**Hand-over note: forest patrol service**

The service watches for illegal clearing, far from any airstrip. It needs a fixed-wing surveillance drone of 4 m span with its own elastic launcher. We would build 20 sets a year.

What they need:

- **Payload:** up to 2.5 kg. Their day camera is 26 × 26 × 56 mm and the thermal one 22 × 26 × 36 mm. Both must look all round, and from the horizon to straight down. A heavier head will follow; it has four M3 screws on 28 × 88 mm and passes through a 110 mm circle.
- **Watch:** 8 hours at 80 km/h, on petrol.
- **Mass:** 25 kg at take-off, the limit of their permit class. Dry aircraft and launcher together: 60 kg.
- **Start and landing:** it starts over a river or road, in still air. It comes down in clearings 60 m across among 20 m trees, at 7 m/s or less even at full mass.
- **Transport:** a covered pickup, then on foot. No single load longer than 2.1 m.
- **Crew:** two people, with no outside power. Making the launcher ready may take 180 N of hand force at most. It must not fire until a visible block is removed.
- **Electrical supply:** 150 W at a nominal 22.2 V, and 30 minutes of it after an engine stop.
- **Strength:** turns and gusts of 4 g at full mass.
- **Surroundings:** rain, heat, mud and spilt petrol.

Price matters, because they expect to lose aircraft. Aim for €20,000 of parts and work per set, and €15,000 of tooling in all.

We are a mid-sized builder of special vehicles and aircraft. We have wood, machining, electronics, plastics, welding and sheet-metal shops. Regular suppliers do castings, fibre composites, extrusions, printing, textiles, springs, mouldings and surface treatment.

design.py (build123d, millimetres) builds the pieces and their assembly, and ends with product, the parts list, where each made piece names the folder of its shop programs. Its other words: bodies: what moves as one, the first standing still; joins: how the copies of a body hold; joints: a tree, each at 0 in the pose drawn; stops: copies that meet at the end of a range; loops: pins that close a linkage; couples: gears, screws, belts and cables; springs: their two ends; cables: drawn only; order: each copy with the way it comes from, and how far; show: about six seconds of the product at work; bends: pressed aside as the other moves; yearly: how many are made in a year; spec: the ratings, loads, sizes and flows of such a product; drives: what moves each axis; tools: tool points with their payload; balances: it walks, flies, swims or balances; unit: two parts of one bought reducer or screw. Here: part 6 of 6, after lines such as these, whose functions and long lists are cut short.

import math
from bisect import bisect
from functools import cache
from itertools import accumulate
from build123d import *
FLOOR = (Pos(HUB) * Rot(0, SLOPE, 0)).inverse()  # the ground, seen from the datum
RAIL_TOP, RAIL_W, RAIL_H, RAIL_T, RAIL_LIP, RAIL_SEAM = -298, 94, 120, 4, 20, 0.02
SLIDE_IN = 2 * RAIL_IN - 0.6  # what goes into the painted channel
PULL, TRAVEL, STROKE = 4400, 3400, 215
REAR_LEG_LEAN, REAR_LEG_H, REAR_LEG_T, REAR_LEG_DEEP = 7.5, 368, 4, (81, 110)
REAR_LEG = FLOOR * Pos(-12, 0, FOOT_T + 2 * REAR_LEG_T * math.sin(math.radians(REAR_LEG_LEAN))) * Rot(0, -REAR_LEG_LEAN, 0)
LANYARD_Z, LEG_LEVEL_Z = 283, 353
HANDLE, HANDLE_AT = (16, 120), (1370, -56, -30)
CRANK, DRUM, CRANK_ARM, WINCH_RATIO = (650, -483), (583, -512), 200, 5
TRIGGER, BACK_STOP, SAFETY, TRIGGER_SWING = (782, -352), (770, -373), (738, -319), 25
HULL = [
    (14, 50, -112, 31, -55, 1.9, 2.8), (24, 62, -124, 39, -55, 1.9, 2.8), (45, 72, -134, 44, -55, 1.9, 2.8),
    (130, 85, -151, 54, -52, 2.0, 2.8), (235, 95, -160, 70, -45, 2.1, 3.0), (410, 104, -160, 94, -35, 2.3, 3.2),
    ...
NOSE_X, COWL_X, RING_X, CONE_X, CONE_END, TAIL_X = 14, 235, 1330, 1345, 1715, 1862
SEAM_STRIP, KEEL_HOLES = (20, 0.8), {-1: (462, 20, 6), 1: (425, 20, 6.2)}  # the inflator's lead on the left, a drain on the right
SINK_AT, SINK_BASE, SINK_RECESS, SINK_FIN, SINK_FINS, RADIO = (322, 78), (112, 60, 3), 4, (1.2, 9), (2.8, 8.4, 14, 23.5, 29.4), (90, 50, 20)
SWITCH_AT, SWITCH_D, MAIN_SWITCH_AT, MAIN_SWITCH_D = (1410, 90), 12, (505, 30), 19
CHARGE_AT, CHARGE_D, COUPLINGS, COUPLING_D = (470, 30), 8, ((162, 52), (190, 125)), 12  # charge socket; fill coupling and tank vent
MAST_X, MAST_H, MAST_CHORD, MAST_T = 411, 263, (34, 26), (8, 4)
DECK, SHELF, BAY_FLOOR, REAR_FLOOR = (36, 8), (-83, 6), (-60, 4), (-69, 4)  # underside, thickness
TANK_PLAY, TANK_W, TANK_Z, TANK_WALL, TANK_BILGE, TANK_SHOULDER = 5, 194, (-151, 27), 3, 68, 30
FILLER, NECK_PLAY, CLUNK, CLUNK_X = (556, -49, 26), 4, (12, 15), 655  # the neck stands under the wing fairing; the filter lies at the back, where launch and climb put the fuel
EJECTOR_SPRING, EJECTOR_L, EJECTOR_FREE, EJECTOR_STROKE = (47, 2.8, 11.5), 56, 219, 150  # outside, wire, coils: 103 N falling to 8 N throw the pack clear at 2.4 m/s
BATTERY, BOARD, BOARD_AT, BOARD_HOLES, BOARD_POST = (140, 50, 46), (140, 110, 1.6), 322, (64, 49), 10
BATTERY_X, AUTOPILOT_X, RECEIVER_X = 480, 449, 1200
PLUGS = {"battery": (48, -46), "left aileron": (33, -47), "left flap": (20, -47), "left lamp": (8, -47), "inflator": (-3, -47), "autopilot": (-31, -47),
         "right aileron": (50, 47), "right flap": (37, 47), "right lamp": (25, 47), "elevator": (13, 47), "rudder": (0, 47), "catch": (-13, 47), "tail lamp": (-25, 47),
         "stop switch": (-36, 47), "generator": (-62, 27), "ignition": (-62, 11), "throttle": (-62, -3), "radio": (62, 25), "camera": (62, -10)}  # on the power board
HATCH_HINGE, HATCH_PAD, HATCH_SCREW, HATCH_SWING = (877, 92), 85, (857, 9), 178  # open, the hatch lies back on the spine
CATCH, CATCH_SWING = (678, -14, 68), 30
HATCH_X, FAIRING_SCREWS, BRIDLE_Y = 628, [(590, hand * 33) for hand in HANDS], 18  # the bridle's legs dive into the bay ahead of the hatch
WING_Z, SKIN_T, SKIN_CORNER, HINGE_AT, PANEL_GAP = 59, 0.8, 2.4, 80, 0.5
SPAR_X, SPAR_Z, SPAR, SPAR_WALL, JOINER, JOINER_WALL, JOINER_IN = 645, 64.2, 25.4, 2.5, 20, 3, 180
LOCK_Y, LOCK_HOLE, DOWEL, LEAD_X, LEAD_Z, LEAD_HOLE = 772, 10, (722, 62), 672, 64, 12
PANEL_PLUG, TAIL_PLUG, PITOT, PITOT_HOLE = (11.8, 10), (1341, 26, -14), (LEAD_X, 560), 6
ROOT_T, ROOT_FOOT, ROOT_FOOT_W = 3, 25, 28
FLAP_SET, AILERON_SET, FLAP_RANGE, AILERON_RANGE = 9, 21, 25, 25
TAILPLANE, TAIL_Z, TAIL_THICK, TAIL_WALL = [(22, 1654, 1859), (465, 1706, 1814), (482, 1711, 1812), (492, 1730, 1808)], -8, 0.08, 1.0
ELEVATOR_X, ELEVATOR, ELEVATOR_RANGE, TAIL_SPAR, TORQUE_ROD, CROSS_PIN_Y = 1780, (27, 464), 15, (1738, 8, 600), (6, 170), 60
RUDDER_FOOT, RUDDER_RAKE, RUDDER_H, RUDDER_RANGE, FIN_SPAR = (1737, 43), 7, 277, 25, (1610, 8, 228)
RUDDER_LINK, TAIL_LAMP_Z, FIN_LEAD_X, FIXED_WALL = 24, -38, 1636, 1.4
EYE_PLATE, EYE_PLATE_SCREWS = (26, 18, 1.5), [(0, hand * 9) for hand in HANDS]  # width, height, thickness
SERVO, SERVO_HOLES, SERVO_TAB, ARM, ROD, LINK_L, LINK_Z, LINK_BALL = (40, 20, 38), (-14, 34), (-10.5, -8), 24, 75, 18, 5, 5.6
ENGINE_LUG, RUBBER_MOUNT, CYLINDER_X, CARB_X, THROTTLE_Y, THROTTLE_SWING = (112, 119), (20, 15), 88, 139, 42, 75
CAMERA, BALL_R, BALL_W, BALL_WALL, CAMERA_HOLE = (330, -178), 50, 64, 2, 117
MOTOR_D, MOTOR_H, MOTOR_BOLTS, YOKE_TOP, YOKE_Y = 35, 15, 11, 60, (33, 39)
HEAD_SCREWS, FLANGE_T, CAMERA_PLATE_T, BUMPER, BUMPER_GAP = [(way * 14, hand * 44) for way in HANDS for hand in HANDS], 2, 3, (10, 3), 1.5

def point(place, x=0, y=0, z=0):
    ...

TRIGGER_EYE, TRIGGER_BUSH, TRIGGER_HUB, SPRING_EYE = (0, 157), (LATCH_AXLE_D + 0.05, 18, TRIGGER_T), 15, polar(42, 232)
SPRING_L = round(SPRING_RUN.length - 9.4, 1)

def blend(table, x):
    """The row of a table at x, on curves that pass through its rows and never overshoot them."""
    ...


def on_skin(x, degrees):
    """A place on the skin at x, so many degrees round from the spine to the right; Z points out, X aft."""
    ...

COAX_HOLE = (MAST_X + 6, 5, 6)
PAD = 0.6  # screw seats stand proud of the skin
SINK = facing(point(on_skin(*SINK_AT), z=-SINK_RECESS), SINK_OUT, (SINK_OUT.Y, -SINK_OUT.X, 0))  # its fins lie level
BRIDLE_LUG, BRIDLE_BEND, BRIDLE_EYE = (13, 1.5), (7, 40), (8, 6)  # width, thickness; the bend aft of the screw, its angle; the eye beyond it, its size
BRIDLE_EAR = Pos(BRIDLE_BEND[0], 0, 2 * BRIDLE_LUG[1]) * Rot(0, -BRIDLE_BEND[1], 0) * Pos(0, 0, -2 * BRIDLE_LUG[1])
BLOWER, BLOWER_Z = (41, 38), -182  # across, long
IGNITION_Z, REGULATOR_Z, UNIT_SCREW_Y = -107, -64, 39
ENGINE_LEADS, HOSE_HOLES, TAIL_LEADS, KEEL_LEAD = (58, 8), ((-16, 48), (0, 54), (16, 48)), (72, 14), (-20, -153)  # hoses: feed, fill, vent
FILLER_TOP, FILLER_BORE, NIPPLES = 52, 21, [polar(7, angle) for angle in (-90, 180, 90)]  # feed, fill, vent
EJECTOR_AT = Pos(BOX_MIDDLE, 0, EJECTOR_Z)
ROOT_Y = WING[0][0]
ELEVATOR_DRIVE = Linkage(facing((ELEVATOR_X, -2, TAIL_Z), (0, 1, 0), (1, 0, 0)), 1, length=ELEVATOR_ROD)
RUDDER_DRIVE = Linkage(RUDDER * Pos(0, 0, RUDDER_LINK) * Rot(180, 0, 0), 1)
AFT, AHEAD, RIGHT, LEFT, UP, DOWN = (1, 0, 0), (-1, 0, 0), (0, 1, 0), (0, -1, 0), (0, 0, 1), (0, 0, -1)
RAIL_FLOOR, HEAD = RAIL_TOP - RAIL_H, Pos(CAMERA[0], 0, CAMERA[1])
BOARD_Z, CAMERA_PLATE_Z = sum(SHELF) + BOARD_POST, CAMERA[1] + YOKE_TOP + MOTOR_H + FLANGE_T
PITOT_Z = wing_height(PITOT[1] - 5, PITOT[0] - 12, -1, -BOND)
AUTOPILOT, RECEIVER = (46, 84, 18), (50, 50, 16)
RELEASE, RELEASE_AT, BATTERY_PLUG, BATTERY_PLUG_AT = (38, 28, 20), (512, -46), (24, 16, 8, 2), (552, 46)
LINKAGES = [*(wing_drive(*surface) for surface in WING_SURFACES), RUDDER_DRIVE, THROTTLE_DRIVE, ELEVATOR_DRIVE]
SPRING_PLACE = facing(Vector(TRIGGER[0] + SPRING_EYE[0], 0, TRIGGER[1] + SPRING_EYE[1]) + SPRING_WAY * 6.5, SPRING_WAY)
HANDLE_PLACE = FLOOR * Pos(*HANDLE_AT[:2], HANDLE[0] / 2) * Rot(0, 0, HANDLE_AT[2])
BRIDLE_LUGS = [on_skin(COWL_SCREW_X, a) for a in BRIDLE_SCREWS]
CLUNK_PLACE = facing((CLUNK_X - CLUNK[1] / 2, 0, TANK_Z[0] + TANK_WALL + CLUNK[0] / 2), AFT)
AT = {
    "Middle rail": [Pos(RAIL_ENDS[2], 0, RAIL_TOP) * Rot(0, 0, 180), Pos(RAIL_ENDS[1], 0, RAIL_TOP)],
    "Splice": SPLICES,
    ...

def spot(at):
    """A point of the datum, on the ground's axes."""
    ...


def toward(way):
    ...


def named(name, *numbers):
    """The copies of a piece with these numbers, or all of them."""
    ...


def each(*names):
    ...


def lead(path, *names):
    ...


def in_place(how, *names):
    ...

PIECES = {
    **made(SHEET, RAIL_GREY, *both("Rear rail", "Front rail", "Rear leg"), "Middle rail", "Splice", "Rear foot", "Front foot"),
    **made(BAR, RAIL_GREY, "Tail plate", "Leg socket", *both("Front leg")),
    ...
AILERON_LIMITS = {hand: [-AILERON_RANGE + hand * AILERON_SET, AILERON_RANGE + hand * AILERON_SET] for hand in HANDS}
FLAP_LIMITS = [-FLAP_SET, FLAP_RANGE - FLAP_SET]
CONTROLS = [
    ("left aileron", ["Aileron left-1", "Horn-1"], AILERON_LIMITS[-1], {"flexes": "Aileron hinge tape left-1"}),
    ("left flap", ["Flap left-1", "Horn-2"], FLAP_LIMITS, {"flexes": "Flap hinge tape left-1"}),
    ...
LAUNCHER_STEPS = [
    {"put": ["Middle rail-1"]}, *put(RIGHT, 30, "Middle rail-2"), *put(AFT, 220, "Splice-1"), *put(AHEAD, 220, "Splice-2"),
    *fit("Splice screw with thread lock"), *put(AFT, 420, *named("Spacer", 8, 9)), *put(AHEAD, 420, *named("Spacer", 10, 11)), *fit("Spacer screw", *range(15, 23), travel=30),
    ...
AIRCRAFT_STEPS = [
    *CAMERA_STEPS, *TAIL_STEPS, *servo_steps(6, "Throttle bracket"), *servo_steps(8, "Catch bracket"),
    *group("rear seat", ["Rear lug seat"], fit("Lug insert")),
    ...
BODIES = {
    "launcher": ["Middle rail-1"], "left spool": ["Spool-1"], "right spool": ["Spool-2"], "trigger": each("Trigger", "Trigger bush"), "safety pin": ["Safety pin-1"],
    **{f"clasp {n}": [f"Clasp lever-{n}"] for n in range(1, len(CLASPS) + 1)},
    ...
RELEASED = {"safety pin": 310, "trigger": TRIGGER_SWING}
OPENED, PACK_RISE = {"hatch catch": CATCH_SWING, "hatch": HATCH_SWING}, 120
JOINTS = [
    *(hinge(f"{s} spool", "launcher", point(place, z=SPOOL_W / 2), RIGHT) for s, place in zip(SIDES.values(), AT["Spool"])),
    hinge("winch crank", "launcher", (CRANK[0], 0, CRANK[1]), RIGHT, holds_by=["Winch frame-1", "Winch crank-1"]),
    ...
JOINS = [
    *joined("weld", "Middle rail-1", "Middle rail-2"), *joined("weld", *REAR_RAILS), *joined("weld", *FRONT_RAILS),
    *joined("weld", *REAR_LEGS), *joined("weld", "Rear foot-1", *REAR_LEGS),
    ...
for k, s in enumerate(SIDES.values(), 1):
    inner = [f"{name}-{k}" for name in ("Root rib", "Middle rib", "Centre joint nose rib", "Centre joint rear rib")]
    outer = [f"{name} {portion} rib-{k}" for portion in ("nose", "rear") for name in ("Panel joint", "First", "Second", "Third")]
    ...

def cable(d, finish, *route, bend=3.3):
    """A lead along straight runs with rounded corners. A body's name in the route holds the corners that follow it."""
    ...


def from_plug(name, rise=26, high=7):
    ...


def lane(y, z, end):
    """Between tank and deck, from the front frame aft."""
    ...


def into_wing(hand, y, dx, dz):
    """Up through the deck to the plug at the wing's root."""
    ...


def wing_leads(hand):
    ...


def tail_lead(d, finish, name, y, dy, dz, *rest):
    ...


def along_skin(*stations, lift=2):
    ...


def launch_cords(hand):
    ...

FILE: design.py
def bridle(hand):
    turn = lambda degrees: degrees if hand > 0 else 360 - degrees
    ear, notch = BRIDLE_LUGS[hand < 0] * Pos(0, 0, PAD) * BRIDLE_EAR, HATCH_X - 5
    return cable(3, "#2b2b2e plastic", *(point(ear, BRIDLE_EYE[0] + x, 0, z) for x, z in ((1, 0), (1, 5), (12, 5))),
                 *along_skin(*((x, turn(a)) for x, a in ((290, 52), (340, 45), (410, 33), (470, 23), (530, 17), (570, 13)))),
                 *((x, hand * BRIDLE_Y, z) for x, z in ((notch - 14, 106.5), (notch, 106.5), (notch, 94))), (SPAR_X + 20, hand * 8, 94), bend=2)


def hose(k, y, *rest):
    """From nipple k of the stopper, over the autopilot and through the firewall."""
    x0, y0 = FILLER[0] + NIPPLES[k][0], FILLER[1] + NIPPLES[k][1]
    return cable(5, "#d8b62c plastic", (x0, y0, FILLER_TOP + 13), (x0, y0, 81), (500, y - 20, 76), (425, y, 68), (385, y, 68), (270, *HOSE_HOLES[k]), (222, *HOSE_HOLES[k]), *rest)


def dip_line(k, *rest):
    x, y = FILLER[0] + NIPPLES[k][0], FILLER[1] + NIPPLES[k][1]
    return cable(5, "#d8b62c plastic", (x, y, FILLER_TOP - 24), (x, y, -70), *rest, bend=8)


BLACK, RED, LANE_Z = "black rubber", "#b8262c plastic", DECK[0] - 4
PAIR = ((RED, 0.9), (BLACK, -0.9))
ROOT_PLUG_Y, ROOT_SOCKET_Y = ROOT_Y - ROOT_T - PANEL_GAP - PANEL_PLUG[1], ROOT_Y - ROOT_T + PANEL_PLUG[1]
BUNDLE_D, BUNDLE_Y, BUNDLES = 40, 110, {-1: ((-2332, -545), (-305, -436)), 1: ((-2366, -510), (-349, -410))}  # front and rear ends
EYE_X = TAIL_X + EYE_PLATE[2] + 8.5
RISER_SLEEVES = ((7, "blackened steel", 696, 711), (10, "white plastic", 712, 798), (7, "blackened steel", 799, 814), (10, "white plastic", 815, 850))
PILOT_FRONT, PILOT_Z, SPINE = AUTOPILOT_X - AUTOPILOT[0] / 2, sum(DECK) + 11, blend(HULL, MAST_X)[3]
from_radio = lambda x, y, slack: [point(SINK, x, y, -RADIO[2] - z) for z in (0, slack)]  # the loops let the cover come off
through_firewall = lambda dy, dz: [(x, ENGINE_LEADS[0] + dy, ENGINE_LEADS[1] + dz) for x in (BOARD_AT + PLUGS["generator"][0], COWL_X - 13)]
to_head = lambda dx: [(348.5 + dx, -22, -41), (348.5 + dx, -70, -41), (348.5 + dx, -70, SHELF[0] - 4), (CAMERA[0] + dx, 0, SHELF[0] - 4),
                (CAMERA[0] + dx, 0, CAMERA_PLATE_Z - FLANGE_T - 3)]
in_head = lambda *corners: [point(HEAD, *corner) for corner in corners]
on_switch = lambda way, *beside: [point(on_skin(*MAIN_SWITCH_AT), way * (MAIN_SWITCH_D / 2 + x), 0, -MAIN_SWITCH_D - 2) for x in beside]
on_deck = lambda at, *offsets: [(at[0] + dx, at[1] + dy, sum(DECK) + 4) for dx, dy in offsets]
on_servo = lambda drive, *offsets: [point(drive.case, -SERVO[0] / 4 - x, 0, -32) for x in offsets]

# Supply rails, all on the power board:
#   bus, 22 to 25 V: from the generator (150 W) through its regulator, a 10 A fuse and two diodes, and from the battery (22.2 V 5 Ah) through
#     its plug, the main switch and a 20 A fuse; feeds the converters, the inflator (2 A) through a 3 A fuse, and the eight servos (1.2 A peak), each through its own 2 A fuse
#   7.4 V, 5 A: the ignition (0.8 A)
#   12 V, 5 A: the radio; the camera head through a 1.5 A fuse; each lamp lead through a 0.5 A fuse
#   5 V, 3 A: autopilot, and through it satellite receiver and airspeed sensor
# Each servo holds its own driver and encoder, and has a three-core lead from its plug: ground, bus and the autopilot's pulse.
# The catch servo's lead passes the release unit. Once the launch has armed it, it opens the catch from its own cell if bus or pulse fails.
# The charge socket feeds the battery's own charge control.
# The gimbal motors hold their drivers and encoders; the camera and video leads reach them and the cameras through the slip rings.
# Lamps, inflator and ignition each have a low-side switch and a two-core lead. The stop switch lies in the ignition's feed and stops the engine.
# The Hall sensor on the crankcase times the ignition unit, whose isolated speed output has a two-core lead to the autopilot.
# Centre wing, outer panels and tail part at keyed connectors. On the power board, leads of unlike voltage, fuse or pin-out have plugs of unlike series or ways.
CABLES = [
    *wing_leads(-1), *wing_leads(1),
    *tail_lead(2.5, BLACK, "elevator", 72, -1.6, 1.6, (1420, -20, -10), *on_servo(ELEVATOR_DRIVE, 30, 0)),
    *tail_lead(2.5, BLACK, "rudder", 75, 1.6, 1.6, (1540, 24, -4), (1610, 0, -4), (FIN_LEAD_X, 0, -4), (FIN_LEAD_X, 0, 80), *on_servo(RUDDER_DRIVE, 22, 0)),
    *tail_lead(2.5, RED, "tail lamp", 72, -1.6, -1.6, (1470, 10, -56), (1600, -9, -48), (ELEVATOR_X, -9, -44), *(point(AT["Lamp"][-1], z=z) for z in (-30, -8))),
    *tail_lead(2.5, RED, "stop switch", 75, 1.6, -1.6, *(point(on_skin(*SWITCH_AT), z=PAD - z) for z in (38, 20))),

    cable(2.5, BLACK, *from_plug("catch"), (340, -73, LANE_Z - 1.5), *lane(-73, LANE_Z - 1.5, AUTOPILOT_X), (AUTOPILOT_X, -73, sum(DECK) + 4),
          *on_deck(RELEASE_AT, (-32, -14), (-RELEASE[0] / 2, -10))),
    cable(2.5, BLACK, *on_deck(RELEASE_AT, (RELEASE[0] / 2, 10), (28, 16), (62, 16), (71, 6.5), (143, 6.5)), (CATCH[0], -30, sum(DECK) + 4), (*CATCH[:2], sum(DECK) + 4)),
    cable(5, RED, *from_plug("battery", rise=90, high=11), (380, 10, 60), (398, 28, 67), (440, 28, 67), (465, 36, 67), *on_switch(-1, 14, 0)),
    cable(5, RED, *on_switch(1, 0, 8), *on_deck(BATTERY_PLUG_AT, (-22, 0), (-BATTERY_PLUG[0] / 2, 0))),
    cable(5, RED, *on_deck(BATTERY_PLUG_AT, (BATTERY_PLUG[0] / 2, 0), (22, 0)), (577, 46, 70), (577, BATTERY[1] / 2, 70), bend=2),
    cable(2.5, RED, *(point(on_skin(*CHARGE_AT), z=-z) for z in (13, 18)), (CHARGE_AT[0], 14, 72), (BATTERY_X, 14, 72)),
    cable(2.5, RED, *from_plug("inflator"), (332, -70, -38), (332, -70, -112), (392, -58, -135), (392, *KEEL_LEAD), (KEEL_HOLES[-1][0], KEEL_LEAD[0], KEEL_LEAD[1] - 1),
          (KEEL_HOLES[-1][0], KEEL_LEAD[0], BLOWER_Z + 5), bend=2),
    cable(2.5, BLACK, *((AUTOPILOT_X + 10, -y, PILOT_Z) for y in (AUTOPILOT[1] / 2, 56)), (AUTOPILOT_X + 10, -56, LANE_Z - 1.5), (495, -73, LANE_Z - 1.5),
          (838, -73, LANE_Z - 1.5), (866, -38, 14), (920, -38, 14), (1130, -38, -14), (1150, 0, -56), (RECEIVER_X - RECEIVER[0] / 2, 0, -56)),
    cable(2, BLACK, *((AUTOPILOT_X + 10, y, PILOT_Z) for y in (AUTOPILOT[1] / 2, 56)), (AUTOPILOT_X + 10, 56, LANE_Z - 1.5), (495, 69, LANE_Z - 1.5), *into_wing(1, 69, -1.5, -1.5)),
    cable(2, BLACK, *((LEAD_X - 1.5, y, LEAD_Z - 1.5) for y in (ROOT_SOCKET_Y, PITOT[1] - 30)), (*PITOT, LEAD_Z - 1.5), (*PITOT, PITOT_Z)),
    cable(5, "grey plastic", *from_plug("autopilot", rise=40), (375, -10, PILOT_Z), (PILOT_FRONT, -10, PILOT_Z)),
    cable(2.5, "grey plastic", *from_radio(-30, 12, 60), (330, 0, PILOT_Z), (PILOT_FRONT, 0, PILOT_Z)),
    cable(3, RED, *from_radio(20, -10, 70), *from_plug("radio")[::-1]),
    cable(2.5, "#b98a5a plastic", *from_radio(-15, 12, 50), (330, 20, 62), (390, 20, 62), (COAX_HOLE[0], 3.6, 62), (COAX_HOLE[0], 3.6, SPINE + 5)),
    cable(2.5, RED, *from_plug("camera", rise=18), *to_head(-1.4)),
    cable(2.5, "grey plastic", *from_radio(5, -10, 60), *to_head(1.4)),
    *(cable(1.5, colour, "camera pan", *in_head(*((dx, y, z) for y, z in ((0, YOKE_TOP + 1), (0, 52.6), (16, 52.6), (30, YOKE_TOP - 10), (45, YOKE_TOP - 10), (45, 0),
                    (YOKE_Y[0], 0))))) for colour, dx in PAIR),
    cable(1.2, BLACK, "camera tilt", *in_head((-1, 19, 1), (-1, 8, 1), (-6, 0, 10), (1, -6, 12))),
    cable(1.2, BLACK, "camera tilt", *in_head((-1, 19, -1), (-1, 9, -1), (-12, 0, 6), (-14, -4, -4))),
    cable(3, RED, *from_plug("generator"), *through_firewall(-2, 2.5), (COWL_X - 13, 56, REGULATOR_Z + 10), (COWL_X - 13, 33, REGULATOR_Z + 10)),
    cable(3, BLACK, (COWL_X - 13, 33, REGULATOR_Z - 12), (COWL_X - 13, 54, REGULATOR_Z - 12), (180, 66, -50), (125, 62, 6), (58.5, 40, 4), (58.5, 20, 4), (49, 20, 4)),
    cable(2.5, RED, *from_plug("ignition"), *through_firewall(3, -3.5), (COWL_X - 13, 61, -100), (COWL_X - 13, 33, -100)),
    cable(2.5, BLACK, *from_plug("throttle"), *through_firewall(1, -1), (COWL_X - 16, 64, -48), (194, 10, -48), (194, 10, -SERVO[1] / 2)),
    cable(2, BLACK, (56, 9, -9), (56, 40, -34), (130, 42, -60), (190, 15, -95), (COWL_X - 22, 15, -95)),
    cable(2, "grey plastic", (COWL_X - 7, 33, -118), (COWL_X - 7, 68, -118), *((x, ENGINE_LEADS[0] - 3, ENGINE_LEADS[1] - 5) for x in (COWL_X - 7, 252)),
          (252, 30, 6), (365, 30, 30), (390, 8, PILOT_Z - 2), (PILOT_FRONT, 8, PILOT_Z - 2)),
    cable(5, "#9a9ca0 plastic", (COWL_X - 22, -10, -107), (175, -10, -107), (135, 0, -120), (CYLINDER_X + 10, 0, -120)),
    # The tank is filled and emptied through a coupling that shuts itself. It breathes and overflows through the vent, low on the side away from the exhaust
    hose(0, -27, (150, *HOSE_HOLES[0]), (150, -8, 14)),
    hose(1, -20, (162, HOSE_HOLES[1][0] - 2, HOSE_HOLES[1][1] - 4), *(point(AT["Fuel coupling"][0], z=-z) for z in (44, 20))),
    hose(2, -13, (203, 24, 45), (194, 46, 32), (196, 66, -10), (196, 60, -60), *(point(AT["Tank vent"][0], z=-z) for z in (32, 20))),
    # Two soft lines hang from the stopper, and come out with it: the feed with its clunk, and the fill line
    dip_line(0, point(CLUNK_PLACE, z=-40), point(CLUNK_PLACE)), dip_line(1, (FILLER[0] - 20, -10, TANK_Z[0] + TANK_WALL + 3)),
    # The parachute's strop round the main spar takes the opening shock; three legs to nose and tail keep the aircraft level.
    # They are taped to the skin, but lie loose on the hatch, and their slack lies folded in the pack
    bridle(-1), bridle(1),
    cable(4, "white plastic", (SPAR_X + 20, 0, 94), (HATCH_X - 5, 0, 94), *along_skin((HATCH_X - 5, 0), lift=2.3), "hatch",
          *along_skin(*((x, 0) for x in range(HATCH_X + 12, 860, 30)), lift=2.3), "airframe", (HATCH_HINGE[0], 0, HATCH_HINGE[1] + 6),
          *along_skin(*((x, 0) for x in (*range(910, RING_X, 30), CONE_X + 10)), lift=2.3), bend=1),
    cable(2, "#2b2b2e plastic", *along_skin((CONE_X + 10, 0), (1420, 4), (1490, 18), (1560, 28), (1650, 40), (1740, 50), (1810, 50), (TAIL_X, 50), lift=1.6),
          *((EYE_X, y, TAIL_Z + z) for y, z in ((14, 10), (0, 9), (0, 0)))),
    # Chafe sleeves and their links on the riser, and a red pull tab on the tail eye
    *(cable(d, finish, "hatch", *along_skin(*((x0 + (x1 - x0) * k / 3, 0) for k in range(4)), lift=d / 2 + 0.2), bend=1) for d, finish, x0, x1 in RISER_SLEEVES),
    cable(4, "#8a2a24 plastic", *((EYE_X, y, TAIL_Z + z) for y, z in ((0, 0), (0, 9), (-9, 14))), *along_skin((TAIL_X - 6, 325), (TAIL_X - 55, 300), lift=2.3), bend=1),
    *launch_cords(-1), *launch_cords(1),
    cable(5, RED, "safety pin", (SAFETY[0] - 29, -SLIDE_IN / 2 - 9, SAFETY[1]), "launcher", (700, -62, -335), (640, -62, -405), (470, -100, -380),
          (450, -110, -450), (520, -105, -455), (540, -80, -400), (700, -60, -425), (866, -58, -450), point(REAR_LEG, 28, 0, LANYARD_Z), point(REAR_LEG, -REAR_LEG_T, 0, LANYARD_Z), bend=7),
    cable(7.5, "steel", "launcher", *(point(REAR_LEG, x, 0, LANYARD_Z) for x in (10, -REAR_LEG_T))),  # its ferrule
    cable(4, RED, "launcher", *((x, RAIL_W / 2 + y, z) for x, y, z in ((650, 0, -330), (650, 16, -330), (652, 26, -366), (650, 18, -404), (650, 0, -404)))),  # a loop for stowing the lanyard
    cable(2, "#e8702a plastic", "trigger", *((TRIGGER[0] + TRIGGER_EYE[0], y, TRIGGER[1] + TRIGGER_EYE[1]) for y in (0, -16)), "launcher", (815, -56, -250),
          (835, -58, -430),
          *(point(FLOOR, x, y, 1) for x, y in ((10, -110), (420, -300), (620, 120), (900, -320), (1250, -240))), *(point(HANDLE_PLACE, y=y) for y in (-40, HANDLE[0] / 2))),
]

product = {
    "name": "Fixed-wing surveillance UAV on its elastic launcher",
    "yearly": 20,
    "pieces": PIECES,
    "bodies": BODIES,
    "joins": JOINS,
    "joints": JOINTS,
    "stops": [{"joint": "launch", "at": 0, "between": ["Fork-1", "Latch axle-2"]}, {"joint": "fly off", "at": 0, "between": ["Launch pin-1", "Cheek-1"]},
              *({"joint": "trigger", "at": at, "between": ["Trigger-1", "Latch axle-2"]} for at in (0, TRIGGER_SWING)),
              {"joint": "ejector", "at": 0, "between": ["Ejector-1", "Spring seat-1"]}, {"joint": "ejector", "at": EJECTOR_STROKE, "between": ["Ejector-1", "Parachute box-1"]}],
    "springs": [{"copy": "Trigger spring-1", "from": ["trigger", spot(point(SPRING_PLACE))], "to": ["launcher", spot(point(SPRING_PLACE, z=SPRING_L))]},
                {"copy": "Ejector spring-1", "from": ["airframe", spot(point(EJECTOR_AT))], "to": ["ejector", spot(point(EJECTOR_AT, z=EJECTOR_L))]}],
    # The ties part when the buffer slows the carriage
    "bends": [*([tie, "Launch pin-1"] for tie in named("Break tie")), *(["Buffer-1", copy] for copy in each("Striker", "Striker screw"))],
    "loops": [{"between": [f"{name} rod", name], "at": spot(drive.eyes[1]), "axis": toward(drive.axis)} for drive, (name, *_) in zip(LINKAGES, CONTROLS)],
    "couples": [{"follows": "winch drum", "drive": "winch crank", "ratio": -1 / WINCH_RATIO, "between": ["Winch drum-1", "Winch crank-1"], "unit": True}],
    "drives": [
        # The speed is the engine's own; its coarse propeller holds it to about 7000 rpm
        {"joint": "propeller", "by": ["Engine-1", "Crankshaft-1"], "rated": 2.6, "peak": 3.1, "speed": 8500 * 6},
        *({"joint": joint, "by": [f"Gimbal stator-{n}", f"Gimbal rotor-{n}"], "rated": 0.1, "peak": 0.2, "speed": 120} for n,
          joint in enumerate(("camera pan", "camera tilt"), 1)),
        *({"joint": joint, "by": [f"Servo-{n}", f"Servo arm-{n}"], "rated": 0.9, "peak": 2.5, "speed": 400}
          for n, joint in enumerate([f"{name} servo" for name, *_ in CONTROLS] + ["hatch catch"], 1))],
    # Dry and with the 0.4 kg head that is drawn, the centre of gravity lies at a third of the mean chord; fuel and a heavier head move it forward
    "tools": [{"on": "Camera plate-1", "at": spot((CAMERA[0], 0, CAMERA_PLATE_Z)), "payload_kg": 2.5}],
    "balances": True,
    "cables": CABLES,
    "order": [*LAUNCHER_STEPS, *AIRCRAFT_STEPS, *lead([(-70, 0, 0), (0, 0, 200)], "@aircraft"), *in_place("tied", "Break tie")],
    "show": [
        {"move": {"winch crank": 720, "left aileron servo": AILERON_LIMITS[-1][0], "right aileron servo": AILERON_LIMITS[1][1], "elevator servo": ELEVATOR_RANGE,
                  "rudder servo": RUDDER_RANGE, "left flap servo": FLAP_LIMITS[1], "right flap servo": FLAP_LIMITS[1]}, "seconds": 1.2},
        {"move": {"propeller": 720, "throttle servo": THROTTLE_SWING, "left aileron servo": -AILERON_SET, "right aileron servo": AILERON_SET, "elevator servo": -5,
                  "rudder servo": 0, "safety pin": RELEASED["safety pin"]}, "seconds": 1},
        {"move": {"propeller": 1080, "trigger": TRIGGER_SWING}, "seconds": 0.4, "steady": True},
        {"move": {"propeller": 2520, "launch": TRAVEL}, "seconds": 1.4},
        {"move": {"propeller": 2700, "launch": TRAVEL + STROKE, "fly off": 250}, "seconds": 0.15, "steady": True},
        {"move": {"propeller": 3240, "fly off": 1500}, "seconds": 0.45, "steady": True},
        {"move": {"propeller": 4320, "camera pan": 180, "camera tilt": 60, "left flap servo": FLAP_LIMITS[0], "right flap servo": FLAP_LIMITS[0]}, "seconds": 1.1,
         "steady": True},
        {"move": {"hatch catch": CATCH_SWING, "throttle servo": 0}, "seconds": 0.3},
        {"move": {"hatch": HATCH_SWING}, "seconds": 0.5},
        {"move": {"ejector": EJECTOR_STROKE}, "seconds": 0.2, "steady": True},
        {"move": {"parachute": PACK_RISE}, "seconds": 0.2, "steady": True}],
    "spec": {"grams": 48000, "volts": 22.2, "watts": 150, "loads": [{"on": "Tow bar-1", "newtons": PULL, "way": toward(AHEAD)}],
             "hot": {"Silencer-1": 300, "Engine-1": 150, "Generator stator-1": 90, "Generator rotor-1": 70, "Crankshaft-1": 70, "Throttle lever-1": 50}},
}
